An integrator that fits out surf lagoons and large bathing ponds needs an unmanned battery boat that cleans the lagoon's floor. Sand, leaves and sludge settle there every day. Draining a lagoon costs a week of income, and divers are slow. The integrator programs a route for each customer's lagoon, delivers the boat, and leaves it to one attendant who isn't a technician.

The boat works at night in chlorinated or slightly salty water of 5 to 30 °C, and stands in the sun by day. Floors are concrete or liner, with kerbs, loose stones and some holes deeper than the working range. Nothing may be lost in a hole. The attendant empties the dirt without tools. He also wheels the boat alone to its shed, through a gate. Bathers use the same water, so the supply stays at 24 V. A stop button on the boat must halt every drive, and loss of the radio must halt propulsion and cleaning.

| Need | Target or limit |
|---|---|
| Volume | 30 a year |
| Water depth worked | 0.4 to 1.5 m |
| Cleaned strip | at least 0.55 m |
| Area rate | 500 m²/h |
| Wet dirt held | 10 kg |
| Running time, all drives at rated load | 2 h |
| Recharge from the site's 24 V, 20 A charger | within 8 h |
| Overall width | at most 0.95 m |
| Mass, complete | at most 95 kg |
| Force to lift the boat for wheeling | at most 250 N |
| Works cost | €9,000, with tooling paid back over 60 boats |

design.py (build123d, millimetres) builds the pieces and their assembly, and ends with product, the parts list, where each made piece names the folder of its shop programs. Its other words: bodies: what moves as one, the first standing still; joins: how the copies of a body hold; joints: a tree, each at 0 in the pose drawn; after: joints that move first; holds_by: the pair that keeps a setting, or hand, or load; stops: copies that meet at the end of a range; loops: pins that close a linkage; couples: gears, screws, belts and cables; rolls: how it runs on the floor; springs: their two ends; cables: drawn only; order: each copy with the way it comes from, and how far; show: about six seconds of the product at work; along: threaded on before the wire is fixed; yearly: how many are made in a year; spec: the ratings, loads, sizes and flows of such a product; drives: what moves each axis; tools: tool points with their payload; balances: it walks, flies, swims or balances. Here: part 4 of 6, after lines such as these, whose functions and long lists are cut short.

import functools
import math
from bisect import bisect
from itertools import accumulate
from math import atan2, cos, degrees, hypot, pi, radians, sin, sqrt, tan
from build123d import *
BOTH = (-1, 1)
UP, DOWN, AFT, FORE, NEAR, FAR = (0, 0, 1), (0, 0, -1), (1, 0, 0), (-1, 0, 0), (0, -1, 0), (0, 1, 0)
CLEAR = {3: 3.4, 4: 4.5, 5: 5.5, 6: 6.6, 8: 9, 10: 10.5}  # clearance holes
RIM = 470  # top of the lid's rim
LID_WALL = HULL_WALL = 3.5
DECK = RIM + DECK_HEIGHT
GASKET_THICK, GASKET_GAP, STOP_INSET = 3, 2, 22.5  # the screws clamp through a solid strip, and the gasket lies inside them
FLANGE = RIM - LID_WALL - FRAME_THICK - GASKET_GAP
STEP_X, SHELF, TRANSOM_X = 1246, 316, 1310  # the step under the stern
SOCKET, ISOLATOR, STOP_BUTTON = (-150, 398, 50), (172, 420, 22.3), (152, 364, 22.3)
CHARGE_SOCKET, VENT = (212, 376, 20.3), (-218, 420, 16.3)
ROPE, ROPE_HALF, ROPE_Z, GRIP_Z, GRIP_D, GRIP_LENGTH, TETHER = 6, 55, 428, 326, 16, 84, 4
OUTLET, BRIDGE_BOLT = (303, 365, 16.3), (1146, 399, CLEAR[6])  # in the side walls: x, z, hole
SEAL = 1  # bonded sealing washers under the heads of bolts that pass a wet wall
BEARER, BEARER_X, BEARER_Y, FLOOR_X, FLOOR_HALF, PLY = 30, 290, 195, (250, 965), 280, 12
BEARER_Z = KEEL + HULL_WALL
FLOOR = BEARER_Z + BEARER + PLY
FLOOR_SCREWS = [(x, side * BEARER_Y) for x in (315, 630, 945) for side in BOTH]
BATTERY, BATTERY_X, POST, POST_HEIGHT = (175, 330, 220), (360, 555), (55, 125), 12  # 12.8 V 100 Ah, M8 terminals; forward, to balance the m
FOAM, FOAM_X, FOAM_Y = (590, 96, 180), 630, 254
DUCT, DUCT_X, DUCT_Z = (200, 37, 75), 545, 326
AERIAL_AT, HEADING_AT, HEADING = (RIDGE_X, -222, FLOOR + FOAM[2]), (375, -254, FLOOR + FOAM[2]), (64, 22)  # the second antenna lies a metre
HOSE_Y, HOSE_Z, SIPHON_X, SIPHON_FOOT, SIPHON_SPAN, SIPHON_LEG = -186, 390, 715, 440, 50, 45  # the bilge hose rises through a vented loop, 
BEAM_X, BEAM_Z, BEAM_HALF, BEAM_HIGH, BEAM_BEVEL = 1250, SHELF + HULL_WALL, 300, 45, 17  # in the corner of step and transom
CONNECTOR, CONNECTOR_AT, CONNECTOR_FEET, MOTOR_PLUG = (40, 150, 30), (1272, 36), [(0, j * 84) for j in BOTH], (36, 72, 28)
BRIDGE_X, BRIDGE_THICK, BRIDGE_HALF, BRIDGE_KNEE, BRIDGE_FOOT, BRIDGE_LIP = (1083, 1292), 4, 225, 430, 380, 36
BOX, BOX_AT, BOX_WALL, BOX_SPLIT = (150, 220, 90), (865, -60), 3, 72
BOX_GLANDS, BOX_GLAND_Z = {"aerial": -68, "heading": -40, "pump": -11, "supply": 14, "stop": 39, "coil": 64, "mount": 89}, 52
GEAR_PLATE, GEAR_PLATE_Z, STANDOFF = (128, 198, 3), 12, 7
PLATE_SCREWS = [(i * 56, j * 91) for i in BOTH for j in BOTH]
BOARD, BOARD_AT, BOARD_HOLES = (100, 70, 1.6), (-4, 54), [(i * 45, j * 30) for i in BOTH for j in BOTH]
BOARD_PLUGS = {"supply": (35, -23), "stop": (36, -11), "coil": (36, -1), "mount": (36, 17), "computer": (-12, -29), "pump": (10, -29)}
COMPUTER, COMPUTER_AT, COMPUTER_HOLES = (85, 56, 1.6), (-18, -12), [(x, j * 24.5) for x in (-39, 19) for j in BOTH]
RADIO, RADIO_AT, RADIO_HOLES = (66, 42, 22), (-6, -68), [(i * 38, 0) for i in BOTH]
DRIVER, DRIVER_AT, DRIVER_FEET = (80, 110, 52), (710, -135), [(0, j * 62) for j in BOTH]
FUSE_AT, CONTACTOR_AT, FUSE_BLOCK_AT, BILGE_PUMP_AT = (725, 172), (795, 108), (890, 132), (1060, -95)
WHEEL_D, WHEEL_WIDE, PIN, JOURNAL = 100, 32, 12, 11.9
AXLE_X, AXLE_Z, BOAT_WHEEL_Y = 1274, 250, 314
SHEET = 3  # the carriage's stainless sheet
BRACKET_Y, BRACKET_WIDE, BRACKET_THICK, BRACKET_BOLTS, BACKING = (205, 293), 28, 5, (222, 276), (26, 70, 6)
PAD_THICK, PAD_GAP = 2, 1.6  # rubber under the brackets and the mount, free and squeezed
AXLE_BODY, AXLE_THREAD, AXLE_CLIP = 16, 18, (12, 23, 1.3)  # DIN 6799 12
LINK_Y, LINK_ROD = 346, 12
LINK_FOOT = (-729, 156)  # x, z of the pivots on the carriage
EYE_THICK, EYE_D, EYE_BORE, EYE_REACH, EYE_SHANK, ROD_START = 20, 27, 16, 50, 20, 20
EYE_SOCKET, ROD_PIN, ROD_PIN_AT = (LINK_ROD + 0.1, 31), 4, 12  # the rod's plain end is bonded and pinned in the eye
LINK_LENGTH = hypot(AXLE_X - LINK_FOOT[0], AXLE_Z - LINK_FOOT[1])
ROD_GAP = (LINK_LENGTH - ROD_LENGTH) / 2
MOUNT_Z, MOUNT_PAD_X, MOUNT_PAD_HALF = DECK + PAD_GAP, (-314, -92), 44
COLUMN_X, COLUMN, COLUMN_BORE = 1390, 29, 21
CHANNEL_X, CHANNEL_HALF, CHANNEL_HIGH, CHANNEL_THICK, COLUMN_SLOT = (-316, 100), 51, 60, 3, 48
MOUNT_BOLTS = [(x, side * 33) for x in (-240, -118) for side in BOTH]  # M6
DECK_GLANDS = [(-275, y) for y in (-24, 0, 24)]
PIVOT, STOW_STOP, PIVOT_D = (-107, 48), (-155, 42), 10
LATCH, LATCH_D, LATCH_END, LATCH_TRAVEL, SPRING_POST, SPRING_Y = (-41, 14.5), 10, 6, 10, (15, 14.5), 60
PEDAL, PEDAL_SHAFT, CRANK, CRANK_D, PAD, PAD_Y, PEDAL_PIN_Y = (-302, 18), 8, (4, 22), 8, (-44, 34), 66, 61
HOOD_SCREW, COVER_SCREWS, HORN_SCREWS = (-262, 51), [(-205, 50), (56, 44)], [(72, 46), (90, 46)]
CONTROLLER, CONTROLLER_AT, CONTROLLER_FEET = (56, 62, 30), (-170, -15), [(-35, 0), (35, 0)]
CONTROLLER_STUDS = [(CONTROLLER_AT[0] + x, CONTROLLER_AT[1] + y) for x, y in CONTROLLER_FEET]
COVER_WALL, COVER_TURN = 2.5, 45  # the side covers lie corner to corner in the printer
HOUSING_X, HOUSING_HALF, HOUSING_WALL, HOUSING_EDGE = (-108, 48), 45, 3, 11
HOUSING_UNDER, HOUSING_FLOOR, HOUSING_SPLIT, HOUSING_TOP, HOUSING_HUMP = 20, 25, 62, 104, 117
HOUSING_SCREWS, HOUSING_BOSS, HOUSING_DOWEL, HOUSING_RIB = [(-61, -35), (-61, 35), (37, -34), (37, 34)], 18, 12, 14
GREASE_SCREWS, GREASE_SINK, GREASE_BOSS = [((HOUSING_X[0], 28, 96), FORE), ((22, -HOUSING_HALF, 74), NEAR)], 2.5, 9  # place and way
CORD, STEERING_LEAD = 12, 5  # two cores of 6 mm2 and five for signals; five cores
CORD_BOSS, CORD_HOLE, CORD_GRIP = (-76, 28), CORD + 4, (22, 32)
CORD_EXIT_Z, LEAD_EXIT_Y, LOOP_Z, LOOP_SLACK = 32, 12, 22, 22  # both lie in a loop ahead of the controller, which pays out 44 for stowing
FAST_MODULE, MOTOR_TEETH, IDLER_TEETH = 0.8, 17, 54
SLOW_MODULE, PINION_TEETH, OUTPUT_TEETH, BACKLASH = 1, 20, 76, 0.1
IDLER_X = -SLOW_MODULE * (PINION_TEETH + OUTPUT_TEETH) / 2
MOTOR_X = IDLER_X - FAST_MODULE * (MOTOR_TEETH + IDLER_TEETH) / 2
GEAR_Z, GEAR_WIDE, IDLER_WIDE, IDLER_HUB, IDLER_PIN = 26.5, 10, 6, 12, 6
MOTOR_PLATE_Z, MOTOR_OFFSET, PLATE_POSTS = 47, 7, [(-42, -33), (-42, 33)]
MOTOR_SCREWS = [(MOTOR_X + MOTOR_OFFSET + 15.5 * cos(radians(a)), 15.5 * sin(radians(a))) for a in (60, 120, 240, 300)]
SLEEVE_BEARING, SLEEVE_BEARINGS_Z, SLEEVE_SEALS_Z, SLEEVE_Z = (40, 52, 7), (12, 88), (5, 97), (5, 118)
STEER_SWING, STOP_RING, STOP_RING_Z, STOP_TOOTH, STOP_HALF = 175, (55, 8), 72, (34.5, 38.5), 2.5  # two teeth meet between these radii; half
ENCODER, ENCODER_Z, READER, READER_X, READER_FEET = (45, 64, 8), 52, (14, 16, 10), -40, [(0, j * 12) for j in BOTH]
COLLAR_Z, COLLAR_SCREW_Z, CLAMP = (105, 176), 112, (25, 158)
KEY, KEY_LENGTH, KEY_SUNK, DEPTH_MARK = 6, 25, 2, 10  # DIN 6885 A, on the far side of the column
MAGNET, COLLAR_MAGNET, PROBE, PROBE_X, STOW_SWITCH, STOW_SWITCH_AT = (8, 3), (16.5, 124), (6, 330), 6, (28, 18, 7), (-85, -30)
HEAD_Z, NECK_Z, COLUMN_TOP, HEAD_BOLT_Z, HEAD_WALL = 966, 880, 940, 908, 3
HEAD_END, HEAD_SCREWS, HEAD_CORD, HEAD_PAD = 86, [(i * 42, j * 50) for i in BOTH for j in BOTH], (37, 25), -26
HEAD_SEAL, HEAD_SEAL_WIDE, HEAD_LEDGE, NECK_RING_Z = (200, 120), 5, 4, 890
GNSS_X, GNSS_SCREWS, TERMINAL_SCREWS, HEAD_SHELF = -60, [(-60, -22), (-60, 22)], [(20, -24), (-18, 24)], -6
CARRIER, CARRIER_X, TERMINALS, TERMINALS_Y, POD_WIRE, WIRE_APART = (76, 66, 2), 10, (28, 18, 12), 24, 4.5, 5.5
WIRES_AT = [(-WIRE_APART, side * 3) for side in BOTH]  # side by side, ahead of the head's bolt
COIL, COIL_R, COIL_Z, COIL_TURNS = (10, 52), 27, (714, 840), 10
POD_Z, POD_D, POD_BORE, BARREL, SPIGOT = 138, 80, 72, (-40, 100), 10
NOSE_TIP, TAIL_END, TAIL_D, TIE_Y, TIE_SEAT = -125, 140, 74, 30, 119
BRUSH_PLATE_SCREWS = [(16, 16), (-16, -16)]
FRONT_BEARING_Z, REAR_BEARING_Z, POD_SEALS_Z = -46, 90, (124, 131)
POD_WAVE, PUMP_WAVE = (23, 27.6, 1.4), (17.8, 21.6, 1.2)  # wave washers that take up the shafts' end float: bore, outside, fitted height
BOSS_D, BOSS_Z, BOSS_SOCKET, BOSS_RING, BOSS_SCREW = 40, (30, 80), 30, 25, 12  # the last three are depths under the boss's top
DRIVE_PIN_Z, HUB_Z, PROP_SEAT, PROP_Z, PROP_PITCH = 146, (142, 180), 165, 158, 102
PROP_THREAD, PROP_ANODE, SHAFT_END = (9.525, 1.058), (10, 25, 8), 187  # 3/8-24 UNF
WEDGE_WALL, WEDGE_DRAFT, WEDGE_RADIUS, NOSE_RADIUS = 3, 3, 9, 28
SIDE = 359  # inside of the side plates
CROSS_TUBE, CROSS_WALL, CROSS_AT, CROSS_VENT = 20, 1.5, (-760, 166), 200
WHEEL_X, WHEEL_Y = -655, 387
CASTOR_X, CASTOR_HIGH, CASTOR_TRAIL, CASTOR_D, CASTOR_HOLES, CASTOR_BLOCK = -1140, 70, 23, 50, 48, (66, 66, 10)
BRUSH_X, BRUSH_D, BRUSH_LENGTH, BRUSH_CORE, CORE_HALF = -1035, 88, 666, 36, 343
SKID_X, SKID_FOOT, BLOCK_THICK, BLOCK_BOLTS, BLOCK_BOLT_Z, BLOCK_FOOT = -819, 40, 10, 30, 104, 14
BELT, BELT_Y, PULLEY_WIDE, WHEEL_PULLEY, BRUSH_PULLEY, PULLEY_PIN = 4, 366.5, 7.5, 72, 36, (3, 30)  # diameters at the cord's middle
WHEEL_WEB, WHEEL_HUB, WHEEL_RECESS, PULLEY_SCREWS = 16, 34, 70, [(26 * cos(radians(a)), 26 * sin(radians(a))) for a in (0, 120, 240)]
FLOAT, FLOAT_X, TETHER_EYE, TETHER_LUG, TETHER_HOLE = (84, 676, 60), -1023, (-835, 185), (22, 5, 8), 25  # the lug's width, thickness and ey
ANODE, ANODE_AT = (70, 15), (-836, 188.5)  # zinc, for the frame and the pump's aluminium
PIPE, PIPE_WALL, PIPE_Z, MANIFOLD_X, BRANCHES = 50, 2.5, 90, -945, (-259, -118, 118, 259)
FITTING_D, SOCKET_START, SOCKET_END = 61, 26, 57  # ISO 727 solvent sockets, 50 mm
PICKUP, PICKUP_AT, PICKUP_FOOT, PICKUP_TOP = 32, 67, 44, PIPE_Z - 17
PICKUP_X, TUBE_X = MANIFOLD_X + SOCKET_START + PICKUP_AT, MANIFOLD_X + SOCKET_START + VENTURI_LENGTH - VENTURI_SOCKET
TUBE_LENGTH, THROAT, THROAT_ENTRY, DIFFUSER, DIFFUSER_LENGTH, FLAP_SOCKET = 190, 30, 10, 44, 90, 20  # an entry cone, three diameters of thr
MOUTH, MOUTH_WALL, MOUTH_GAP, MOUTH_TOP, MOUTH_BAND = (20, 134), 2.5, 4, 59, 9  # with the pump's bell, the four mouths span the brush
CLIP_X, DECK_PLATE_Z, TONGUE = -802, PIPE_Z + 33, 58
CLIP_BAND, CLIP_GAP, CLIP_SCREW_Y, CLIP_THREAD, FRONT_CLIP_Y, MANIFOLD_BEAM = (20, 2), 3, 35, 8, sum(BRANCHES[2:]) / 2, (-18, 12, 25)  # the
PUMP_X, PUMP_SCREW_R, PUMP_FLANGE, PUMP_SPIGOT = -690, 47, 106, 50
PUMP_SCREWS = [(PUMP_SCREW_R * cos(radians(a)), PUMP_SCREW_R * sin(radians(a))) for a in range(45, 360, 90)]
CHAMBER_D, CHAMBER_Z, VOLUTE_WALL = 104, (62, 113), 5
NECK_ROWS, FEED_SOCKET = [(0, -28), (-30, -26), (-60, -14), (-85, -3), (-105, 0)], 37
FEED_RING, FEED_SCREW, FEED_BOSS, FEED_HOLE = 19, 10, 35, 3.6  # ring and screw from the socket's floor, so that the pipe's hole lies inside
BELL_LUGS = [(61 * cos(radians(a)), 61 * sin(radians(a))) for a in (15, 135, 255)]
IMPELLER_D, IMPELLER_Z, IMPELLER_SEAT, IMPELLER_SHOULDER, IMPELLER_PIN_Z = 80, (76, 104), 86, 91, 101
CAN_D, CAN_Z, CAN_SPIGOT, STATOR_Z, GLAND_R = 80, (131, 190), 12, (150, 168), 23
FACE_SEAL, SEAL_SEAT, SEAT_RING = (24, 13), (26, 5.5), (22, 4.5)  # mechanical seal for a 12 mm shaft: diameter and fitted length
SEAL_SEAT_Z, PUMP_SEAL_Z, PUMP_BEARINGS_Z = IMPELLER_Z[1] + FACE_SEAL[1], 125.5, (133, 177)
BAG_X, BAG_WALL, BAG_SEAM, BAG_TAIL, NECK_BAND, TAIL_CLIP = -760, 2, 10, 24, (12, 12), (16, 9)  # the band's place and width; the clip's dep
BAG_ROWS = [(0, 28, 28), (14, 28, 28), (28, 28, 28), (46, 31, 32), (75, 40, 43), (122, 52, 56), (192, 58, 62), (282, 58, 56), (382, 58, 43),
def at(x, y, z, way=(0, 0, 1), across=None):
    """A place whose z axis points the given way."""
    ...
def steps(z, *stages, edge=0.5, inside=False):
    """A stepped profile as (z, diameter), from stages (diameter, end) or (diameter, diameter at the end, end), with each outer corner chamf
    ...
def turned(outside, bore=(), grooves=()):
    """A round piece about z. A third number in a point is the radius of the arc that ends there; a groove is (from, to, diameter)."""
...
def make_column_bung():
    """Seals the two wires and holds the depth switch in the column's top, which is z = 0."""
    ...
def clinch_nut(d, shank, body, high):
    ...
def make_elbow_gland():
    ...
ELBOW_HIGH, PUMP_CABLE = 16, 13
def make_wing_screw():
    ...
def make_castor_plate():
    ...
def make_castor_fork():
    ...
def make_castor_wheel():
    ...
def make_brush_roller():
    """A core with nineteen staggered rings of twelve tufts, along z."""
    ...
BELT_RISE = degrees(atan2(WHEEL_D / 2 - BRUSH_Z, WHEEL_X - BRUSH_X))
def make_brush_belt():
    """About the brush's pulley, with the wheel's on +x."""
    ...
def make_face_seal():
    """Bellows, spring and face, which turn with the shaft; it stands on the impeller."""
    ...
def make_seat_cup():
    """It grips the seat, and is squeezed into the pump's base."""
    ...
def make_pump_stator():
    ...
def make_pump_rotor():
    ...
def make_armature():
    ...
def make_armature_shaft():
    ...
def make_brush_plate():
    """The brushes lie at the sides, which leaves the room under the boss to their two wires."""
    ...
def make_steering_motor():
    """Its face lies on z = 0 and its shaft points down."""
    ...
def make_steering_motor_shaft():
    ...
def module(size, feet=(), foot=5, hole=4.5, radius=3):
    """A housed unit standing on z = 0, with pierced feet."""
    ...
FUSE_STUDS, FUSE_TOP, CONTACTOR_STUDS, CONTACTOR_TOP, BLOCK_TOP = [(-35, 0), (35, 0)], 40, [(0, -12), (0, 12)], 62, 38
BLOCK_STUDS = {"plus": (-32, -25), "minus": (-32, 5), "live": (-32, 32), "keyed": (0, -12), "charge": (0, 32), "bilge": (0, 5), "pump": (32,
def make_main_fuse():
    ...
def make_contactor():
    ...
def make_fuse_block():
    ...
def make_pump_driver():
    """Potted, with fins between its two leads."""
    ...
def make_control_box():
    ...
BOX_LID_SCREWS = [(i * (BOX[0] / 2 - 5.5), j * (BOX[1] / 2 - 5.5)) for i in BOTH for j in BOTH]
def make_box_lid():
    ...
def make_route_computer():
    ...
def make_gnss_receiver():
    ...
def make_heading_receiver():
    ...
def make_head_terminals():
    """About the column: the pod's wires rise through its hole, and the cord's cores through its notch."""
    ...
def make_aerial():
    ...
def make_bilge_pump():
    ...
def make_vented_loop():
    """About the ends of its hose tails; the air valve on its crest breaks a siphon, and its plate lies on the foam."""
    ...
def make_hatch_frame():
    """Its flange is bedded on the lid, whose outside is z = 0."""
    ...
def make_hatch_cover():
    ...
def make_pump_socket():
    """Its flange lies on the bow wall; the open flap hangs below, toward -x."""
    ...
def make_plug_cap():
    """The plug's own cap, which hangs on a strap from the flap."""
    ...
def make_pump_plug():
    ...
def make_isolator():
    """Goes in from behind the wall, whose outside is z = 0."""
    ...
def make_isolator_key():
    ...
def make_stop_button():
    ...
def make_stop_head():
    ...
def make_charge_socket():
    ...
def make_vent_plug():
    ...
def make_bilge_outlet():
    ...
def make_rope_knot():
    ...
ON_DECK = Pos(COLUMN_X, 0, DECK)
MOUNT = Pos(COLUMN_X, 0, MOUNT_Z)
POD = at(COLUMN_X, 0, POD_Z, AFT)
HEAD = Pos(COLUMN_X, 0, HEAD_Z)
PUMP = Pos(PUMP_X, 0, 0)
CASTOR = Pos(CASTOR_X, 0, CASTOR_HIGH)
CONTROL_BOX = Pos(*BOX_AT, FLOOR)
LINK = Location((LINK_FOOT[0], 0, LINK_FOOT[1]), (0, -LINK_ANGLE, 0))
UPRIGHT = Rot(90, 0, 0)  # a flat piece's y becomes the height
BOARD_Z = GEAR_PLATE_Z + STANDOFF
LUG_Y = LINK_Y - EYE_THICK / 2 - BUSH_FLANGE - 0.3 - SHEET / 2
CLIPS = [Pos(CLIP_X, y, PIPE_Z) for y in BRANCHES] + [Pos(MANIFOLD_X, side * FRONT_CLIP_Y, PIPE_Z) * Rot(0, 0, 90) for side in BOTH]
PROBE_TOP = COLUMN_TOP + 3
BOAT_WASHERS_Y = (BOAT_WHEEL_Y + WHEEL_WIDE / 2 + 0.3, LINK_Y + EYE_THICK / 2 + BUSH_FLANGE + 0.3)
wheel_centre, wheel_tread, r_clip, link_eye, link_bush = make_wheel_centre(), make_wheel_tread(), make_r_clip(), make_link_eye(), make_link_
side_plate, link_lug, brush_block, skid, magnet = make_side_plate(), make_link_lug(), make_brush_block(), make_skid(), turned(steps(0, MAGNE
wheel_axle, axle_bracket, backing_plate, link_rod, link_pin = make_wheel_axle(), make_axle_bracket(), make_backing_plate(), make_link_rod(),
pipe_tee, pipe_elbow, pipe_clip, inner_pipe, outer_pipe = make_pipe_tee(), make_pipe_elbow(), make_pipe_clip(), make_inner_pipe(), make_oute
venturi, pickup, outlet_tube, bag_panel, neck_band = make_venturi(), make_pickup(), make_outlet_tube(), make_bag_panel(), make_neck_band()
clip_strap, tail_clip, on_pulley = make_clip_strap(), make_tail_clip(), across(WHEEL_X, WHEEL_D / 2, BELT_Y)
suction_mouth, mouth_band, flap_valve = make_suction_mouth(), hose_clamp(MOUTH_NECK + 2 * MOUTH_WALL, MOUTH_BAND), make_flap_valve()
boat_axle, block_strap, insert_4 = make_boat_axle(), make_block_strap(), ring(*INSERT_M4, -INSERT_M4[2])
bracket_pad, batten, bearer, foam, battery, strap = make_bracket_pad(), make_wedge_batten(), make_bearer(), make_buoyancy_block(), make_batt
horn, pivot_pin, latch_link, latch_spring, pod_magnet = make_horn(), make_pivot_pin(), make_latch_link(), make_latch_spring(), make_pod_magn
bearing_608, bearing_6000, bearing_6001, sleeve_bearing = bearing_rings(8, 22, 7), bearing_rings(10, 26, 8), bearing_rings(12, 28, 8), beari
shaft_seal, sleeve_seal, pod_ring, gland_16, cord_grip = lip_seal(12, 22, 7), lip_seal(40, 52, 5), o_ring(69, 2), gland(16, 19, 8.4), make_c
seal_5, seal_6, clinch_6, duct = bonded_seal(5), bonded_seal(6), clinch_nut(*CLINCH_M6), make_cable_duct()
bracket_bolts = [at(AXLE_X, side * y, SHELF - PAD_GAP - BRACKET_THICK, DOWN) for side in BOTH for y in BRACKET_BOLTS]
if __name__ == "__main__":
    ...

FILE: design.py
    wheels = [across(WHEEL_X, WHEEL_D / 2, side * WHEEL_Y) for side in BOTH] + [across(AXLE_X, AXLE_Z, side * BOAT_WHEEL_Y) for side in BOTH]
    eyes = [LINK * Pos(x, side * LINK_Y, 0) * UPRIGHT * Rot(0, 0, turn) for side in BOTH for x, turn in ((0, 0), (LINK_LENGTH, 180))]
    latch_angle = degrees(atan2(LATCH[1] - CRANK_PIN[1], LATCH[0] - CRANK_PIN[0]))
    standoffs = [CONTROL_BOX * Pos(x, y, 0) for x, y in gear_plate_holes()]
    assembly = Compound(children=[
        # carriage frame
        *[Pos(WHEEL_X, side * (SIDE + SHEET / 2), WHEEL_D / 2) * UPRIGHT * side_plate for side in BOTH],  # Side plate
        Pos(CROSS_AT[0], 0, CROSS_AT[1]) * make_cross_tube(),  # Cross tube-1
        Pos(CASTOR_X, 0, NOSE_BEAM_Z) * make_nose_beam(),  # Nose beam-1
        Pos(PUMP_X, 0, DECK_PLATE_Z) * make_deck_beam(),  # Deck beam-1
        Pos(MANIFOLD_X, 0, DECK_PLATE_Z) * make_manifold_beam(),  # Manifold beam-1
        Pos(TETHER_EYE[0], 0, TETHER_EYE[1]) * UPRIGHT * make_tether_lug(),  # Tether lug-1
        *[Pos(LINK_FOOT[0], side * LUG_Y, LINK_FOOT[1]) * UPRIGHT * link_lug for side in BOTH],  # Link lug
        WEDGE * make_wedge(),  # Wedge-1
        *[place * batten for place in BATTENS],  # Wedge batten
        on_wedge(FLOAT_X) * Pos(0, 0, -WEDGE_WALL) * make_nose_float(),  # Nose float-1
        *[place * Pos(0, 0, -SHEET) * insert_4 for k in (0, 1) for place in wedge_screws(k)],  # Wedge insert
        *[place * button_screw(4, 12) for k in (0, 1) for place in wedge_screws(k)],  # Wedge screw
        # wheels, castor and brush
        *[across(WHEEL_X, WHEEL_D / 2, side * WHEEL_SHOULDER) * wheel_axle for side in BOTH],  # Wheel axle
        *[at(WHEEL_X, side * SIDE, WHEEL_D / 2, (0, -side, 0)) * lock_nut(10) for side in BOTH],  # Axle nut
        *[place * wheel_centre for place in wheels],  # Wheel centre
        *[place * wheel_tread for place in wheels],  # Wheel tread
        *[place * Pos(0, 0, WHEEL_WIDE / 2 + 0.3) * washer(12) for place in wheels[:2]],  # Wheel washer
        *[across(WHEEL_X, WHEEL_D / 2, side * WHEEL_CLIP_Y) * r_clip for side in BOTH],  # Wheel clip
        CASTOR * make_castor_block(),  # Castor block-1
        CASTOR * make_castor_plate(),  # Castor plate-1
        CASTOR * make_castor_fork(),  # Castor fork-1
        across(CASTOR_X + CASTOR_TRAIL, CASTOR_D / 2) * make_castor_wheel(),  # Castor wheel-1
        *[CASTOR * at(x, y, -2, DOWN) * button_screw(6, 20) for x, y in CASTOR_SCREWS],  # Castor screw
        *[Pos(CASTOR_X + x, y, NOSE_BEAM_Z + SHEET) * clinch_6 for x, y in CASTOR_SCREWS],  # Castor nut
        across(BRUSH_X, BRUSH_Z) * make_brush_roller(),  # Brush roller-1
        across(BRUSH_X, BRUSH_Z, -CORE_HALF) * make_brush_stub(),  # Brush stub-1
        across(BRUSH_X, BRUSH_Z, CORE_HALF) * make_drive_stub(),  # Drive stub-1
        across(BRUSH_X, BRUSH_Z, BELT_Y) * make_brush_pulley(),  # Brush pulley-1
        at(BRUSH_X, BELT_Y, BRUSH_Z, AFT) * spring_pin(*PULLEY_PIN),  # Pulley pin-1
        on_pulley * make_wheel_pulley(),  # Wheel pulley-1
        *[on_pulley * at(x, y, PULLEY_SINK - PULLEY_WIDE / 2, DOWN) * tapping_screw(3.5, 22) for x, y in PULLEY_SCREWS],  # Pulley screw
        Pos(BRUSH_X, BELT_Y, BRUSH_Z) * UPRIGHT * Rot(0, 0, BELT_RISE) * make_brush_belt(),  # Brush belt-1
        *[Pos(BRUSH_X, side * (SIDE - BLOCK_THICK / 2), BRUSH_Z) * UPRIGHT * brush_block for side in BOTH],  # Brush block
        *[Pos(SKID_X, side * (SIDE - BLOCK_THICK / 2), SKID_Z) * UPRIGHT * skid for side in BOTH],  # Skid
        *[at(x, side * (SIDE - BLOCK_THICK), BLOCK_BOLT_Z, (0, -side, 0)) * block_strap for side in BOTH for x in (BRUSH_X, SKID_X)],  # Block strap
        *[across(x, z, side * (SIDE + SHEET)) * button_screw(6, 20) for side in BOTH for x, z in BLOCK_SCREWS],  # Block screw
        at(*ANODE_AT, DECK_PLATE_Z, DOWN) * ring(CLEAR[6], *ANODE),  # Frame anode-1
        at(*ANODE_AT, DECK_PLATE_Z - ANODE[1], DOWN) * button_screw(6, 25),  # Anode screw-1
        Pos(*ANODE_AT, BASE_Z) * clinch_6,  # Anode nut-1
        # manifold, Venturis and bags
        *[Pos(MANIFOLD_X, y, PIPE_Z) * pipe_tee for y in (BRANCHES[1], 0, BRANCHES[2])],  # Pipe tee
        *[Pos(MANIFOLD_X, y, PIPE_Z) * Rot(180 * (y > 0), 0, 0) * pipe_elbow for y in (BRANCHES[0], BRANCHES[3])],  # Pipe elbow
        *[across(MANIFOLD_X, PIPE_Z, side * SOCKET_START) * inner_pipe for side in BOTH],  # Inner pipe
        *[across(MANIFOLD_X, PIPE_Z, side * (BRANCHES[2] + SOCKET_START)) * outer_pipe for side in BOTH],  # Outer pipe
        at(MANIFOLD_X + SOCKET_START, 0, PIPE_Z, AFT) * make_feed_pipe(),  # Feed pipe-1
        *[at(MANIFOLD_X + SOCKET_START, y, PIPE_Z, AFT) * venturi for y in BRANCHES],  # Venturi
        *[Pos(PICKUP_X, y, PICKUP_FOOT) * pickup for y in BRANCHES],  # Pickup
        *[Pos(PICKUP_X, y, MOUTH_GAP) * suction_mouth for y in BRANCHES],  # Suction mouth
        *[Pos(PICKUP_X, y, MOUTH_TOP - MOUTH_BAND - 2) * mouth_band for y in BRANCHES],  # Mouth band
        *[at(TUBE_X, y, PIPE_Z, AFT) * outlet_tube for y in BRANCHES],  # Outlet tube
        *[at(TUBE_X + TUBE_LENGTH, y, PIPE_Z, AFT) * flap_valve for y in BRANCHES],  # Flap valve
        *[place * pipe_clip for place in CLIPS],  # Pipe clip
        *[place * Pos(0, 0, BASE_Z - PIPE_Z) * button_screw(CLIP_THREAD, 10) for place in CLIPS],  # Clip screw
        *[place * Rot(180, 0, 0) * clip_strap for place in CLIPS],  # Clip strap
        *[place * at(0, side * CLIP_SCREW_Y, -CLIP_GAP / 2 - CLIP_BAND[1], DOWN) * button_screw(6, 12) for place in CLIPS for side in BOTH],  # Strap screw
        *[Pos(BAG_X, y, PIPE_Z) * Rot(turn, 0, 0) * bag_panel for y in BRANCHES for turn in (0, 180)],  # Bag panel
        *[at(BAG_X + NECK_BAND[0], y, PIPE_Z, AFT) * neck_band for y in BRANCHES],  # Neck band
        *[Pos(BAG_X + BAG_ROWS[-1][0] + BAG_TAIL, y, PIPE_Z) * tail_clip for y in BRANCHES],  # Tail clip
        # pump
        PUMP * make_volute(),  # Volute-1
        *[PUMP * Pos(x, y, DECK_PLATE_Z) * ring(5, 6, 7, -7) for x, y in PUMP_SCREWS],  # Volute insert
        PUMP * at(NECK_ROWS[-1][0] - FEED_RING, 0, PIPE_Z, FORE) * o_ring(49, 3),  # Feed ring-1
        PUMP * at(NECK_ROWS[-1][0] - FEED_SCREW, 0, PIPE_Z - FEED_BOSS, DOWN) * tapping_screw(3.5, 13),  # Feed screw-1
        PUMP * make_inlet_bell(),  # Inlet bell-1
        *[PUMP * at(x, y, CHAMBER_Z[0] - 4, DOWN) * tapping_screw(3.5, 13) for x, y in BELL_LUGS],  # Bell screw
        PUMP * make_pump_base(),  # Pump base-1
        PUMP * Pos(0, 0, PUMP_RING_Z) * o_ring(67, 2),  # Pump ring-1
        PUMP * at(0, 0, PUMP_SEAL_Z + 7, DOWN) * shaft_seal,  # Pump seal-1
        PUMP * Pos(0, 0, SEAL_SEAT_Z) * ring(PIN + 1.5, *SEAT_RING),  # Seal seat-1
        PUMP * Pos(0, 0, SEAL_SEAT_Z) * make_seat_cup(),  # Seat cup-1
        PUMP * Pos(0, 0, IMPELLER_Z[1]) * make_face_seal(),  # Face seal-1
        PUMP * Pos(0, 0, PUMP_BEARINGS_Z[0]) * bearing_6001[0],  # Pump lower inner ring-1
        PUMP * Pos(0, 0, PUMP_BEARINGS_Z[0]) * bearing_6001[1],  # Pump lower outer ring-1
        PUMP * Pos(0, 0, PUMP_BEARINGS_Z[1]) * bearing_608[0],  # Pump upper inner ring-1
        PUMP * Pos(0, 0, PUMP_BEARINGS_Z[1]) * bearing_608[1],  # Pump upper outer ring-1
        PUMP * Pos(0, 0, PUMP_BEARINGS_Z[1] + 7) * wave_washer(*PUMP_WAVE),  # Pump wave washer-1
        PUMP * make_pump_shaft(),  # Pump shaft-1
        PUMP * make_pump_rotor(),  # Pump rotor-1
        PUMP * make_pump_stator(),  # Pump stator-1
        PUMP * make_pump_can(),  # Pump can-1
        PUMP * Pos(GLAND_R, 0, CAN_Z[1]) * make_elbow_gland(),  # Elbow gland-1
        *[PUMP * Pos(x, y, CAN_Z[0] + 5) * cap_screw(5, 20) for x, y in PUMP_SCREWS],  # Pump screw
        PUMP * at(-10, 0, IMPELLER_PIN_Z, AFT) * dowel(3, 20),  # Impeller pin-1
        PUMP * make_impeller(),  # Impeller-1
        PUMP * at(0, 0, IMPELLER_SEAT, DOWN) * washer(8),  # Impeller washer-1
        PUMP * at(0, 0, IMPELLER_SEAT - 1.6, DOWN) * lock_nut(8),  # Impeller nut-1
        # links
        *[LINK * at(ROD_GAP, side * LINK_Y, 0, AFT) * link_rod for side in BOTH],  # Link rod
        *[place * link_eye for place in eyes],  # Link eye
        *[place * at(ROD_GAP + ROD_PIN_AT, 0, 0, FAR) * spring_pin(ROD_PIN, EYE_SHANK) for place in eyes],  # Rod pin
        *[place * at(0, 0, side * EYE_THICK / 2, (0, 0, side)) * link_bush for place in eyes for side in BOTH],  # Link bush
        *[across(*LINK_FOOT, side * (LUG_Y + SHEET / 2)) * link_pin for side in BOTH],  # Link pin
        *[at(LINK_FOOT[0], side * (LUG_Y - SHEET / 2), LINK_FOOT[1], (0, -side, 0)) * lock_nut(10) for side in BOTH],  # Pin nut
        *[across(AXLE_X, AXLE_Z, side * y) * washer(12) for y in BOAT_WASHERS_Y for side in BOTH],  # Link washer
        *[across(AXLE_X, AXLE_Z, side * BOAT_CLIP_Y) * r_clip for side in BOTH],  # Axle clip
        # hull and lid
        Pos(0, 0, FLANGE) * make_hull(),  # Hull-1
        Pos(0, 0, RIM) * make_lid(),  # Lid-1
        Pos(0, 0, RIM) * hatch_place() * make_hatch_frame(),  # Hatch frame-1
        Pos(0, 0, RIM) * hatch_place() * make_hatch_cover(),  # Hatch cover-1
        Pos(0, 0, FLANGE + GASKET_GAP) * make_lid_frame(),  # Lid frame-1
        *[at(x, y, FLANGE + GASKET_GAP, DOWN) * insert_4 for x, y in lid_screws()],  # Lid insert
        Pos(0, 0, FLANGE) * make_lid_stop(),  # Lid stop-1
        Pos(0, 0, FLANGE + GASKET_GAP - GASKET_THICK) * make_lid_gasket(),  # Lid gasket-1
        *[at(x, y, FLANGE - HULL_WALL, DOWN) * button_screw(4, 14) for x, y in lid_screws()],  # Lid screw
        *[Pos(AXLE_X, side * BRACKET_Y[0], AXLE_Z) * Rot(0, 0, 90 - side * 90) * axle_bracket for side in BOTH],  # Axle bracket
        Pos(AXLE_X, 0, BEAM_Z) * Rot(0, 0, -90) * make_stern_beam(),  # Stern beam-1
        *[Pos(AXLE_X, side * sum(BRACKET_BOLTS) / 2, BEAM_Z + BEAM_HIGH) * backing_plate for side in BOTH],  # Backing plate
        *[Pos(AXLE_X, side * sum(BRACKET_BOLTS) / 2, SHELF - PAD_GAP) * bracket_pad for side in BOTH],  # Bracket pad
        *[place * seal_6 for place in bracket_bolts],  # Bracket seal
        *[place * Pos(0, 0, SEAL) * cap_screw(6, 65) for place in bracket_bolts],  # Bracket screw
        *[across(AXLE_X, AXLE_Z, side * BRACKET_Y[0]) * boat_axle for side in BOTH],  # Boat axle
        *[across(AXLE_X, AXLE_Z, side * y) * e_clip(*AXLE_CLIP) for side in BOTH for y in BRACKET_CLIPS_Y],  # Bracket clip
        Pos(COLUMN_X, 0, DECK - LID_WALL) * make_motor_bridge(),  # Motor bridge-1
        *[ON_DECK * at(x, y, -LID_WALL - BRIDGE_THICK, DOWN) * clinch_6 for x, y in MOUNT_BOLTS],  # Bridge clinch nut
        *[place * seal_6 for place in bridge_bolts()],  # Bridge seal
        *[place * Pos(0, 0, SEAL) * button_screw(6, 16) for place in bridge_bolts()],  # Bridge screw
        *[place * at(0, 0, -HULL_WALL - BRIDGE_THICK, DOWN) * clinch_6 for place in bridge_bolts()],  # Bridge nut
        # fittings in the walls
        bow(*SOCKET[:2]) * make_pump_socket(),  # Pump socket-1
        bow(*SOCKET[:2]) * make_plug_cap(),  # Plug cap-1
        bow(*SOCKET[:2]) * make_pump_plug(),  # Pump plug-1
        *[place * Pos(0, 0, 6) * seal_5 for place in socket_bolts()],  # Socket seal
        *[place * Pos(0, 0, 6 + SEAL) * button_screw(5, 20) for place in socket_bolts()],  # Socket screw
        *[place * at(0, 0, -HULL_WALL, DOWN) * lock_nut(5) for place in socket_bolts()],  # Socket nut
        bow(*ISOLATOR[:2]) * make_isolator(),  # Isolator-1
        bow(*ISOLATOR[:2]) * nut(22, 30, 9),  # Isolator nut-1
        bow(*ISOLATOR[:2]) * make_isolator_key(),  # Isolator key-1
        bow(*STOP_BUTTON[:2]) * make_stop_button(),  # Stop button-1
        bow(*STOP_BUTTON[:2]) * make_stop_head(),  # Stop head-1
        bow(*STOP_BUTTON[:2], HULL_WALL + 6) * nut(22, 27, 6),  # Stop nut-1
        bow(*CHARGE_SOCKET[:2]) * make_charge_socket(),  # Charge socket-1
        bow(*CHARGE_SOCKET[:2], HULL_WALL + 5) * nut(20, 24, 5),  # Charge nut-1
        bow(*VENT[:2]) * make_vent_plug(),  # Vent plug-1
        flank(*OUTLET[:2], -1) * make_bilge_outlet(),  # Bilge outlet-1
        *[place * nut(16, 20, 4.5) for place in (bow(*VENT[:2], HULL_WALL + 4.5), flank(*OUTLET[:2], -1, HULL_WALL + 4.5), *(ON_DECK * Pos(x, y, -LID_WALL - 4.5) for x, y in DECK_GLANDS))],  # Wall nut
        *[bow(side * ROPE_HALF, ROPE_Z, HULL_WALL + 13) * make_rope_knot() for side in BOTH],  # Rope knot
        at(*bow(0, GRIP_Z, -10).position, FAR) * make_handle_grip(),  # Handle grip-1
        # floor, batteries and power parts
        *[Pos(BEARER_X, side * BEARER_Y, BEARER_Z) * bearer for side in BOTH],  # Bearer
        Pos(0, 0, FLOOR) * make_floor_board(),  # Floor board-1
        *[Pos(x, y, FLOOR - 0.2) * wood_screw(4, 30) for x, y in FLOOR_SCREWS],  # Floor screw
        Pos(sum(BATTERY_X) / 2, 0, FLOOR) * make_battery_chock(),  # Battery chock-1
        *[Pos(FOAM_X, side * FOAM_Y, FLOOR) * foam for side in BOTH],  # Buoyancy block
        *[Pos(DUCT_X, side * (FOAM_Y - FOAM[1] / 2 - DUCT[1] / 2), DUCT_Z + DUCT[2] / 2) * duct for side in BOTH],  # Cable duct
        *[Pos(x, 0, FLOOR) * Rot(0, 0, turn) * battery for x, turn in zip(BATTERY_X, (0, 180))],  # Battery
        *[Pos(x, 0, FLOOR) * strap for x in BATTERY_X],  # Battery strap
        Pos(*FUSE_AT, FLOOR) * make_main_fuse(),  # Main fuse-1
        Pos(*CONTACTOR_AT, FLOOR) * make_contactor(),  # Contactor-1
        Pos(*FUSE_BLOCK_AT, FLOOR) * make_fuse_block(),  # Fuse block-1
        Pos(*DRIVER_AT, FLOOR) * make_pump_driver(),  # Pump driver-1
        Pos(*BILGE_PUMP_AT, BEARER_Z) * make_bilge_pump(),  # Bilge pump-1
        *[Pos(x, y, FLOOR + 5) * tapping_screw(4.2, 16) for x, y in floor_fixings()],  # Fixing screw
        Pos(*AERIAL_AT) * make_aerial(),  # Aerial-1
        Pos(*HEADING_AT) * make_heading_receiver(),  # Heading receiver-1
        Pos(SIPHON_X, HOSE_Y, SIPHON_FOOT) * make_vented_loop(),  # Vented loop-1
        Pos(*CONNECTOR_AT, BEAM_Z + BEAM_HIGH) * module(CONNECTOR, CONNECTOR_FEET),  # Motor socket-1
        Pos(CONNECTOR_AT[0], 0, BEAM_Z + BEAM_HIGH + CONNECTOR[2]) * module(MOTOR_PLUG),  # Motor plug-1
        *[Pos(*CONNECTOR_AT, BEAM_Z + BEAM_HIGH) * Pos(x, y, 5) * tapping_screw(4.2, 16) for x, y in CONNECTOR_FEET],  # Connector screw
        # control box
        CONTROL_BOX * make_control_box(),  # Control box-1
        CONTROL_BOX * Pos(0, 0, BOX_SPLIT) * make_box_lid(),  # Box lid-1
        *[CONTROL_BOX * Pos(x, y, BOX[2]) * button_screw(4, 25) for x, y in BOX_LID_SCREWS],  # Box screw
        *[CONTROL_BOX * at(BOX[0] / 2, y, BOX_GLAND_Z, AFT) * gland_16 for y in BOX_GLANDS.values()],  # Box gland
        CONTROL_BOX * Pos(0, 0, GEAR_PLATE_Z - GEAR_PLATE[2]) * make_gear_plate(),  # Gear plate-1
        *[CONTROL_BOX * Pos(x, y, GEAR_PLATE_Z) * button_screw(4, 8) for x, y in PLATE_SCREWS],  # Gear plate screw
        *[place * Pos(0, 0, GEAR_PLATE_Z - GEAR_PLATE[2]) * ring(3, 4.2, STANDOFF + GEAR_PLATE[2]) for place in standoffs],  # Standoff
        CONTROL_BOX * Pos(*BOARD_AT, BOARD_Z) * make_controller_board(),  # Controller board-1
        CONTROL_BOX * Pos(*COMPUTER_AT, BOARD_Z) * make_route_computer(),  # Route computer-1
        *[place * Pos(0, 0, BOARD_Z + BOARD[2]) * button_screw(3, 6) for place in standoffs],  # Board screw
        CONTROL_BOX * Pos(*RADIO_AT, GEAR_PLATE_Z) * module(RADIO, RADIO_HOLES, 3, CLEAR[3]),  # Radio modem-1
        *[CONTROL_BOX * Pos(*RADIO_AT, 0) * Pos(x, y, GEAR_PLATE_Z + 3) * button_screw(3, 6) for x, y in RADIO_HOLES],  # Radio screw
        # motor mount
        ON_DECK * make_mount_pad(),  # Mount pad-1
        MOUNT * make_mount_channel(),  # Mount channel-1
        *[MOUNT * Pos(x, y, CHANNEL_THICK) * seal_6 for x, y in MOUNT_BOLTS],  # Mount seal
        *[MOUNT * Pos(x, y, CHANNEL_THICK + SEAL) * button_screw(6, 20) for x, y in MOUNT_BOLTS],  # Mount screw
        *[ON_DECK * Pos(x, y, 0) * gland_16 for x, y in DECK_GLANDS],  # Deck gland
        MOUNT * Pos(*CONTROLLER_AT, CHANNEL_THICK) * module(CONTROLLER, CONTROLLER_FEET, 3),  # Motor controller-1
        *[MOUNT * Pos(x, y, 0) * turned([(0, 4), (11.5, 4), (12, 3.1)]) for x, y in CONTROLLER_STUDS],  # Controller stud
        *[MOUNT * Pos(x, y, CHANNEL_THICK + 3) * lock_nut(4) for x, y in CONTROLLER_STUDS],  # Controller nut
        MOUNT * Pos(*STOW_SWITCH_AT, CHANNEL_THICK) * module(STOW_SWITCH),  # Stow switch-1
        MOUNT * make_module_hood(),  # Module hood-1
        *[MOUNT * across(*HOOD_SCREW, side * CHANNEL_HALF) * tapping_screw(4.2, 13) for side in BOTH],  # Hood screw
        *[MOUNT * Pos(0, side * (CHANNEL_HALF - CHANNEL_THICK - 6), 0) * horn for side in BOTH],  # Horn

        *[MOUNT * across(x, z, side * CHANNEL_HALF) * tapping_screw(4.2, 13) for side in BOTH for x, z in HORN_SCREWS],  # Horn screw
        MOUNT * Pos(0, -CHANNEL_HALF, 0) * Rot(0, 0, -COVER_TURN) * make_near_cover(),  # Near cover-1
        MOUNT * Pos(0, CHANNEL_HALF, 0) * Rot(0, 0, -COVER_TURN) * make_far_cover(),  # Far cover-1
        *[MOUNT * across(x, z, side * (CHANNEL_HALF + 7)) * cap_screw(5, 12) for side in BOTH for x, z in COVER_SCREWS],  # Cover screw
        *[MOUNT * at(x, side * (CHANNEL_HALF - CHANNEL_THICK), z, (0, -side, 0)) * clinch_nut(5, 6.4, 8.7, 2) for side in BOTH for x, z in COVER_SCREWS],  # Cover clinch nut
        *[MOUNT * across(x, z) * pivot_pin for x, z in (PIVOT, STOW_STOP)],  # Pivot pin
        *[MOUNT * across(x, z, side * PIVOT_CLIP_Y) * e_clip(8, 16, 1) for side in BOTH for x, z in (PIVOT, STOW_STOP)],  # Pivot clip
        # latch
        MOUNT * across(*LATCH) * make_latch_bar(),  # Latch bar-1
        *[MOUNT * across(*LATCH, side * LATCH_CLIP_Y) * e_clip(5, 11, 0.7) for side in BOTH],  # Latch clip
        *[MOUNT * Pos(CRANK_PIN[0], side * (CHANNEL_HALF + 1.25), CRANK_PIN[1]) * UPRIGHT * Rot(0, 0, latch_angle) * latch_link for side in BOTH],  # Latch link
        MOUNT * across(*PEDAL) * make_pedal_shaft(),  # Pedal shaft-1
        MOUNT * Pos(PEDAL[0], 0, PEDAL[1]) * make_near_pedal(),  # Near pedal-1
        MOUNT * Pos(PEDAL[0], 0, PEDAL[1]) * make_far_pedal(),  # Far pedal-1
        *[MOUNT * Pos(PEDAL[0], side * (PEDAL_PIN_Y + 1.5), PEDAL[1] - 8) * dowel(3, 16) for side in BOTH],  # Pedal pin
        *[MOUNT * across(*SPRING_POST, side * (CHANNEL_HALF + 13)) * cap_screw(5, 20) for side in BOTH],  # Spring post
        *[MOUNT * at(SPRING_POST[0], side * y, SPRING_POST[1], (0, side * way, 0)) * nut(5, 8, 2.5) for y, way in ((CHANNEL_HALF, 1), (CHANNEL_HALF - CHANNEL_THICK, -1)) for side in BOTH],  # Post nut
        *[MOUNT * at(LATCH[0] + LATCH_END / 2, side * SPRING_Y, LATCH[1], AFT) * latch_spring for side in BOTH],  # Latch spring
        # steering
        MOUNT * make_steering_tub(),  # Steering tub-1
        MOUNT * make_steering_cover(),  # Steering cover-1
        MOUNT * Pos(0, 0, HOUSING_SPLIT) * make_housing_gasket(),  # Housing gasket-1
        MOUNT * at(HOUSING_X[0], CORD_BOSS[1], CORD_EXIT_Z, FORE) * grommet(CORD),  # Cord grommet-1
        MOUNT * at(HOUSING_X[0], LEAD_EXIT_Y, CORD_EXIT_Z, FORE) * grommet(STEERING_LEAD),  # Lead grommet-1
        *[place * cord_grip for place in (MOUNT * Pos(*CORD_BOSS, HOUSING_HUMP), HEAD * at(*HEAD_CORD, HEAD_PAD, DOWN))],  # Cord grip
        *[MOUNT * at(x, y, COVER_FOOT - 5, DOWN) * tapping_screw(4.2, 22) for x, y in HOUSING_SCREWS],  # Housing screw
        *[MOUNT * at(*point, way) * Pos(0, 0, -GREASE_SINK) * tapping_screw(2.9, 6.5) for point, way in GREASE_SCREWS],  # Grease screw
        *[MOUNT * Pos(0, 0, z) * sleeve_bearing[0] for z in SLEEVE_BEARINGS_Z],  # Sleeve inner ring
        *[MOUNT * Pos(0, 0, z) * sleeve_bearing[1] for z in SLEEVE_BEARINGS_Z],  # Sleeve outer ring
        *[MOUNT * place * sleeve_seal for place in (Pos(0, 0, SLEEVE_SEALS_Z[0]), Pos(0, 0, SLEEVE_SEALS_Z[1]))],  # Sleeve seal
        MOUNT * make_output_gear(),  # Output gear-1
        MOUNT * Pos(0, 0, STOP_RING_Z) * make_stop_ring(),  # Stop ring-1
        *[MOUNT * across(0, STOP_SCREW_Z, side * STOP_RING[0] / 2) * button_screw(4, 12) for side in BOTH],  # Stop ring screw
        MOUNT * Pos(0, 0, ENCODER_Z) * ring(*ENCODER),  # Encoder ring-1
        MOUNT * Pos(READER_X, 0, MOTOR_PLATE_Z + 3) * module(READER, READER_FEET, 3, CLEAR[3], 1),  # Encoder reader-1
        *[MOUNT * Pos(READER_X + x, y, MOTOR_PLATE_Z + 6) * button_screw(3, 6) for x, y in READER_FEET],  # Reader screw
        MOUNT * Pos(IDLER_X, 0, HOUSING_FLOOR - 3) * dowel(IDLER_PIN, 28),  # Idler pin-1
        MOUNT * Pos(IDLER_X, 0, 0) * Rot(0, 0, 180 / PINION_TEETH) * make_idler_pinion(),  # Idler pinion-1
        MOUNT * Pos(IDLER_X, 0, 0) * Rot(0, 0, 180 / IDLER_TEETH) * make_idler_wheel(),  # Idler wheel-1
        MOUNT * Pos(0, 0, MOTOR_PLATE_Z) * make_motor_plate(),  # Motor plate-1
        *[MOUNT * Pos(x, y, MOTOR_PLATE_Z + 3) * tapping_screw(3.5, 13) for x, y in PLATE_POSTS],  # Motor plate screw
        MOUNT * Pos(MOTOR_X, 0, MOTOR_PLATE_Z + 3) * make_steering_motor(),  # Steering motor-1
        MOUNT * Pos(MOTOR_X, 0, MOTOR_PLATE_Z + 3) * make_steering_motor_shaft(),  # Steering motor shaft-1
        *[MOUNT * at(x, y, MOTOR_PLATE_Z, DOWN) * button_screw(3, 6) for x, y in MOTOR_SCREWS],  # Motor screw
        MOUNT * Pos(MOTOR_X, 0, 0) * make_motor_pinion(),  # Motor pinion-1
        MOUNT * at(MOTOR_X - 5.5, 0, SET_SCREW_Z, FORE) * turned(steps(-3, (3, 0), edge=0.3)),  # Pinion screw-1
        MOUNT * make_depth_collar(),  # Depth collar-1
        *[MOUNT * place * magnet for place in (Pos(*STOW_SWITCH_AT, HOUSING_UNDER), at(COLLAR_MAGNET[0], 0, COLLAR_MAGNET[1], AFT))],  # Switch magnet
        MOUNT * at(0, KEY_Y, SLEEVE_Z[1] + KEY_LENGTH / 2, FAR, UP) * make_column_key(),  # Column key-1
        *[MOUNT * across(0, COLLAR_SCREW_Z, side * 25) * button_screw(4, 10) for side in BOTH],  # Collar screw
        MOUNT * across(*CLAMP, -12) * make_wing_screw(),  # Wing screw-1
        MOUNT * across(*CLAMP, 8) * nut(6, 10, 5.2),  # Clamp nut-1
        # column and head
        Pos(COLUMN_X, 0, COLUMN_FOOT) * make_column(),  # Column-1
        Pos(COLUMN_X, 0, COLUMN_FOOT - BOSS_RING) * o_ring(26.5, 1.5),  # Foot ring-1
        across(COLUMN_X, COLUMN_FOOT - BOSS_SCREW, COLUMN / 2 - COLUMN_DIMPLE[1] + 8) * turned(steps(-8, (6, 0), edge=0.6)),  # Foot screw-1
        Pos(COLUMN_X, 0, COLUMN_TOP) * make_column_bung(),  # Column bung-1
        Pos(COLUMN_X + PROBE_X, 0, PROBE_TOP - PROBE[1]) * dowel(*PROBE),  # Depth switch-1
        Pos(COLUMN_X, 0, NECK_RING_Z) * o_ring(COLUMN, 2),  # Neck ring-1
        HEAD * make_head_base(),  # Head base-1
        HEAD * make_head_cap(),  # Head cap-1
        HEAD * make_head_gasket(),  # Head gasket-1
        *[HEAD * at(x, y, -HEAD_LEDGE, DOWN) * tapping_screw(3.5, 13) for x, y in HEAD_SCREWS],  # Head screw
        across(COLUMN_X, HEAD_BOLT_Z, -18.5) * cap_screw(5, 45),  # Head bolt-1
        across(COLUMN_X, HEAD_BOLT_Z, 18.5) * lock_nut(5),  # Head nut-1
        *[across(COLUMN_X, HEAD_BOLT_Z, side * (18.5 - SEAL)) * seal_5 for side in BOTH],  # Head seal
        HEAD * Pos(GNSS_X, 0, HEAD_SHELF) * make_gnss_receiver(),  # GNSS receiver-1
        HEAD * Pos(0, 0, HEAD_SHELF) * make_head_terminals(),  # Head terminals-1
        *[HEAD * Pos(x, y, HEAD_SHELF + 2) * tapping_screw(2.9, 9.5) for x, y in (*GNSS_SCREWS, *TERMINAL_SCREWS)],  # Module screw
        # pod
        POD * make_pod_barrel(),  # Pod barrel-1
        Pos(COLUMN_X, 0, POD_Z) * make_pod_boss(),  # Pod boss-1
        Pos(COLUMN_X, 0, POD_Z) * UPRIGHT * make_skeg(),  # Skeg-1
        *[POD * Rot(0, 0, turn - 65) * pod_magnet for turn in (0, 180)],  # Pod magnet
        POD * make_nose_cone(),  # Nose cone-1
        POD * make_tail_housing(),  # Tail housing-1
        *[POD * Pos(0, 0, z) * pod_ring for z in POD_RINGS_Z],  # Pod ring
        POD * make_brush_plate(),  # Brush plate-1
        *[POD * Pos(x, y, NOSE_FACE + 3) * button_screw(3, 8) for x, y in BRUSH_PLATE_SCREWS],  # Brush plate screw
        POD * Pos(0, 0, FRONT_BEARING_Z) * bearing_6000[0],  # Pod front inner ring-1
        POD * Pos(0, 0, FRONT_BEARING_Z) * bearing_6000[1],  # Pod front outer ring-1
        POD * Pos(0, 0, REAR_BEARING_Z) * bearing_6001[0],  # Pod rear inner ring-1
        POD * Pos(0, 0, REAR_BEARING_Z) * bearing_6001[1],  # Pod rear outer ring-1
        POD * Pos(0, 0, REAR_BEARING_Z + 8) * wave_washer(*POD_WAVE),  # Pod wave washer-1
        *[POD * Pos(0, 0, z) * shaft_seal for z in POD_SEALS_Z],  # Pod seal
        POD * make_armature(),  # Armature-1
        POD * make_armature_shaft(),  # Armature shaft-1
        *[POD * Pos(0, side * TIE_Y, TIE_SEAT - SEAL) * seal_5 for side in BOTH],  # Tie seal
        *[POD * Pos(0, side * TIE_Y, TIE_SEAT) * cap_screw(5, 160) for side in BOTH],  # Tie bolt
        POD * at(-14, 0, DRIVE_PIN_Z, AFT) * dowel(4, 28),  # Drive pin-1
        POD * make_propeller(),  # Propeller-1
        POD * Pos(0, 0, PROP_SEAT) * ring(*PROP_ANODE),  # Propeller anode-1
        POD * Pos(0, 0, PROP_SEAT + PROP_ANODE[2]) * nut(PROP_THREAD[0], 14.3, 8.5, 3),  # Propeller nut-1
    ])


# ================================================================ cable ways
def rounded_way(body, corners, radius):
    """Points and directions along straight runs that are joined by bends."""
    corners = [Vector(*p) for p in corners]
    ways = [(b - a).normalized() for a, b in zip(corners, corners[1:])]
    marks = [(corners[0], ways[0])]
    for p, u, v in zip(corners[1:], ways, ways[1:]):
        back = radius * tan(radians(u.get_angle(v)) / 2)
        marks += [(p - u * back, u), (p + v * back, v)]
    marks.append((corners[-1], ways[-1]))
    marks = [m for k, m in enumerate(marks) if k == 0 or (m[0] - marks[k - 1][0]).length > 0.5]
    return [[body, [round(c, 1) for c in p], [round(c, 3) for c in u]] for p, u in marks]


def free_way(body, points, before, after):
    """Points and directions along a loop that hangs free."""
    chain = [Vector(*p) for p in (before, *points, after)]
    return [[body, list(p), [round(c, 3) for c in ((b - a).normalized() + (c - b).normalized()).normalized()]] for p, a, b, c in zip(points, chain, chain[1:], chain[2:])]


def cable(d, colour, *corners, body="boat"):
    return {"d": d, "finish": colour + " rubber", "through": rounded_way(body, corners, 3 * d)}


def spot(place, x=0, y=0, z=0):
    return tuple((place * Pos(x, y, z)).position)


def stud(origin, offset, top):
    return origin[0] + offset[0], origin[1] + offset[1], FLOOR + top


def over(point, z):
    return point[0], point[1], z


def block_stud(name):
    return stud(FUSE_BLOCK_AT, BLOCK_STUDS[name], BLOCK_TOP)


def box_gland(name, x):
    return spot(CONTROL_BOX, x, BOX_GLANDS[name], BOX_GLAND_Z)


def board_plug(name, z=BOARD_Z + BOARD[2]):
    return spot(CONTROL_BOX, BOARD_AT[0] + BOARD_PLUGS[name][0], BOARD_AT[1] + BOARD_PLUGS[name][1], z)


def into_box(name, x):
    """From behind the box through a gland and down to a plug on the controller board."""
    return box_gland(name, x), box_gland(name, 60), board_plug(name, BOX_GLAND_Z), board_plug(name)


def to_controller(gland):
    """From the plug on the stern beam, in a bight that lets the lid be raised, up through a deck gland and over into the motor controller."""
    (x, y), z = DECK_GLANDS[gland], BEAM_Z + BEAM_HIGH + CONNECTOR[2] + MOTOR_PLUG[2] / 2
    bight = [(CONNECTOR_AT[0] - MOTOR_PLUG[0] / 2, y, z), (1200, y, z), (1200, y, 330), (COLUMN_X + x, y, 330)]
    end = CONTROLLER_AT[0] - 18, CONTROLLER_AT[1] + y
    return *bight, spot(MOUNT, x, y, 62), spot(MOUNT, *end, 62), spot(MOUNT, *end, CHANNEL_THICK + CONTROLLER[2])


def stow_loop(y0, y1):
    """Out of the controller's front, round a loop and aft along its far side, under the stop of the stow."""
    front, r = CONTROLLER_AT[0] - CONTROLLER[0] / 2, (y1 - y0) / 2
    corners = [(front, y0), (front - LOOP_SLACK - r, y0), (front - LOOP_SLACK - r, y1), (STOW_STOP[0], y1)]
    return rounded_way("boat", [spot(MOUNT, x, y, LOOP_Z) for x, y in corners], r)


def battery_post(battery, side, way):
    """Where a lug leaves a post, toward the bow (-1), the stern (1) or the side (0)."""
    return BATTERY_X[battery] + POST[0] * (1 - 2 * battery) + 11 * way, side * (POST[1] + 11 * (way == 0)), FLOOR + BATTERY[2] + POST_HEIGHT


def isolator_lead(side):
    return spot(bow(*ISOLATOR[:2]), 0, side * 11, -62), spot(bow(*ISOLATOR[:2]), 0, side * 11, -76)


def coil_cord():
    """From the motor controller through the steering housing, in a coil beside the column and up into the head."""
    (x, y), (z0, z1), quarters = (COLUMN_X + COIL[0], COIL[1]), COIL_Z, 4 * COIL_TURNS
    boss, head, level = (COLUMN_X + CORD_BOSS[0], CORD_BOSS[1]), (COLUMN_X + HEAD_CORD[0], HEAD_CORD[1]), MOUNT_Z + CORD_EXIT_Z
    through = stow_loop(-39, -39 + 6 * CORD)
    through += rounded_way("housing", [(boss[0] - 3 * CORD, boss[1], level), (*boss, level), (*boss, z0 - 3), (boss[0] + 4 * CORD, boss[1], z0 - 3)], 3 * CORD)
    rise = (z1 - z0) / (2 * pi * COIL_TURNS * COIL_R)
    for k in range(quarters + 1):
        a = pi / 2 * (k - 1)
        through.append(["column", [round(x + COIL_R * cos(a), 1), round(y + COIL_R * sin(a), 1), round(z0 + (z1 - z0) * k / quarters, 1)], [round(-sin(a), 3), round(cos(a), 3), round(rise, 3)]])
    through += rounded_way("column", [(*head, z1 + 45), (*head, HEAD_Z + HEAD_PAD + 8)], 0)
    return {"d": CORD, "finish": "black rubber", "through": through}


def steering_leads():
    """Two cores end on the motor's tags, and three go on from there to the encoder."""
    y, rise, top, tags = LEAD_EXIT_Y, PIVOT[0] + 12, MOTOR_PLATE_Z + 63, MOTOR_X + MOTOR_OFFSET
    inside = [(rise - 3 * STEERING_LEAD, y, CORD_EXIT_Z), (rise, y, CORD_EXIT_Z), (rise, y, top), (tags, y, top)]
    onward = [(tags, y, top - 1), (READER_X - 4, 4, top - 1), (READER_X - 4, 4, MOTOR_PLATE_Z + 3 + READER[2])]
    through = stow_loop(-26, 20) + rounded_way("housing", [spot(MOUNT, *p) for p in inside], 3 * STEERING_LEAD)
    return [{"d": STEERING_LEAD, "finish": "black rubber", "through": through}, cable(3, "black", *(spot(MOUNT, *p) for p in onward), body="housing")]


def motor_wires(side, colour):
    """A core of the cord to the head's terminals, and the wire from there down the column, past the head's bolt, to a brush."""
    apart, level = side * WIRE_APART, HEAD_SHELF + CARRIER[2] + TERMINALS[2] / 2
    x, y = HEAD_CORD[0], HEAD_CORD[1] + side * POD_WIRE / 2
    core = [spot(HEAD, x, y, HEAD_PAD + 8), spot(HEAD, x, y, level), spot(HEAD, TERMINALS[0] / 2, y, level)]
    down = WIRES_AT[side > 0]
    wire = [spot(HEAD, apart, TERMINALS_Y - TERMINALS[1] / 2, level), spot(HEAD, *down, level), (COLUMN_X + down[0], down[1], PROBE_TOP - PROBE[1]), (COLUMN_X, apart, COLUMN_FOOT),
            spot(POD, 42, -apart, -2), spot(POD, 10, -side * 21, -2)]
    return [cable(POD_WIRE, colour, *corners, body="column") for corners in (core, wire)]


def pump_cable():
    """It loops ahead of the bow and sinks to the pump; the bight between the bags is its slack for deep water"""
    plug, pump = bow(*SOCKET[:2]), (PUMP_X + GLAND_R + 8, 0, CAN_Z[1] + ELBOW_HIGH)
    loop = [(-178, -150, 333), (-305, -115, 294), (-368, -3, 280), (-366, 85, 284), (-312, 92, 312), (-280, 10, 350), (-215, -120, 398), (-196, -196, 368), (-208, -230, 262)]
    sunk = [(-262, -228, 186), (-381, -190, 172), (-428, -90, 168), (-392, -10, 140), (-392, 0, 84), (-466, 0, 56), (-536, 0, 84), (-552, 0, 154), (-578, 0, 194)]
    through = rounded_way("boat", [spot(plug, z=138), spot(plug, z=160)], 0) + free_way("boat", loop, spot(plug, z=160), sunk[0])
    through += free_way("carriage", sunk, loop[-1], (pump[0] + 38, *pump[1:])) + rounded_way("carriage", [(pump[0] + 38, *pump[1:]), pump], 0)
    return {"d": PUMP_CABLE, "finish": "dark grey rubber", "through": through}


def tether():
    """From the middle of the handle's grip to the carriage's lug, 1540 long. It runs free through loose loops on the cable's bight, and pulls on none of them.
    Over a hole it is straight and taut at 45 degrees of the links, while the cable still has 280 of slack"""
    side, along = Vector(UP), []
    for body, point, way in pump_cable()["through"][11:19]:
        side = (side - Vector(way) * side.dot(Vector(way))).normalized()
        along.append([body, [round(c, 1) for c in Vector(point) + side * (PUMP_CABLE + TETHER) / 2], way])
    grip, (x, z) = bow(0, GRIP_Z, -10).position - Vector(0, 0, GRIP_D / 2), TETHER_EYE
    sag = free_way("boat", [(46, -20, 210), (-26, -108, 116), (-144, -208, 118)], grip, along[0][1])
    eye = rounded_way("carriage", [(PUMP_X + 80, -56, z), (CROSS_AT[0] + 20, -56, z), (CROSS_AT[0] - 20, -16, z), (x, -16, z), (x, 6, z)], 3 * TETHER)
    return {"d": TETHER, "finish": "#bfd9d6 rubber", "through": rounded_way("boat", [grip, grip - Vector(0, 0, 20)], 0) + sag + along + eye}


def pump_leads():
    """The three cores, from the cable's end in the gland down to the stator."""
    x, z = PUMP_X + GLAND_R, CAN_Z[1] + ELBOW_HIGH
    return [cable(3, "black", (x + 8, y, z), (x - 1, y, z), (x + 5, y, STATOR_Z[1] + 5), body="carriage") for y in (-3.2, 0, 3.2)]


def handle_rope():
    """From a knot behind the bow wall down through the grip and up to the other knot."""
    near = [spot(bow(-ROPE_HALF, z, inward)) for z, inward in ((ROPE_Z, HULL_WALL + 16), (ROPE_Z, -10), (GRIP_Z, -10))]
    return {"d": ROPE, "finish": "#a8342e rubber", "through": rounded_way("boat", near + [(x, -y, z) for x, y, z in near[::-1]], 9)}
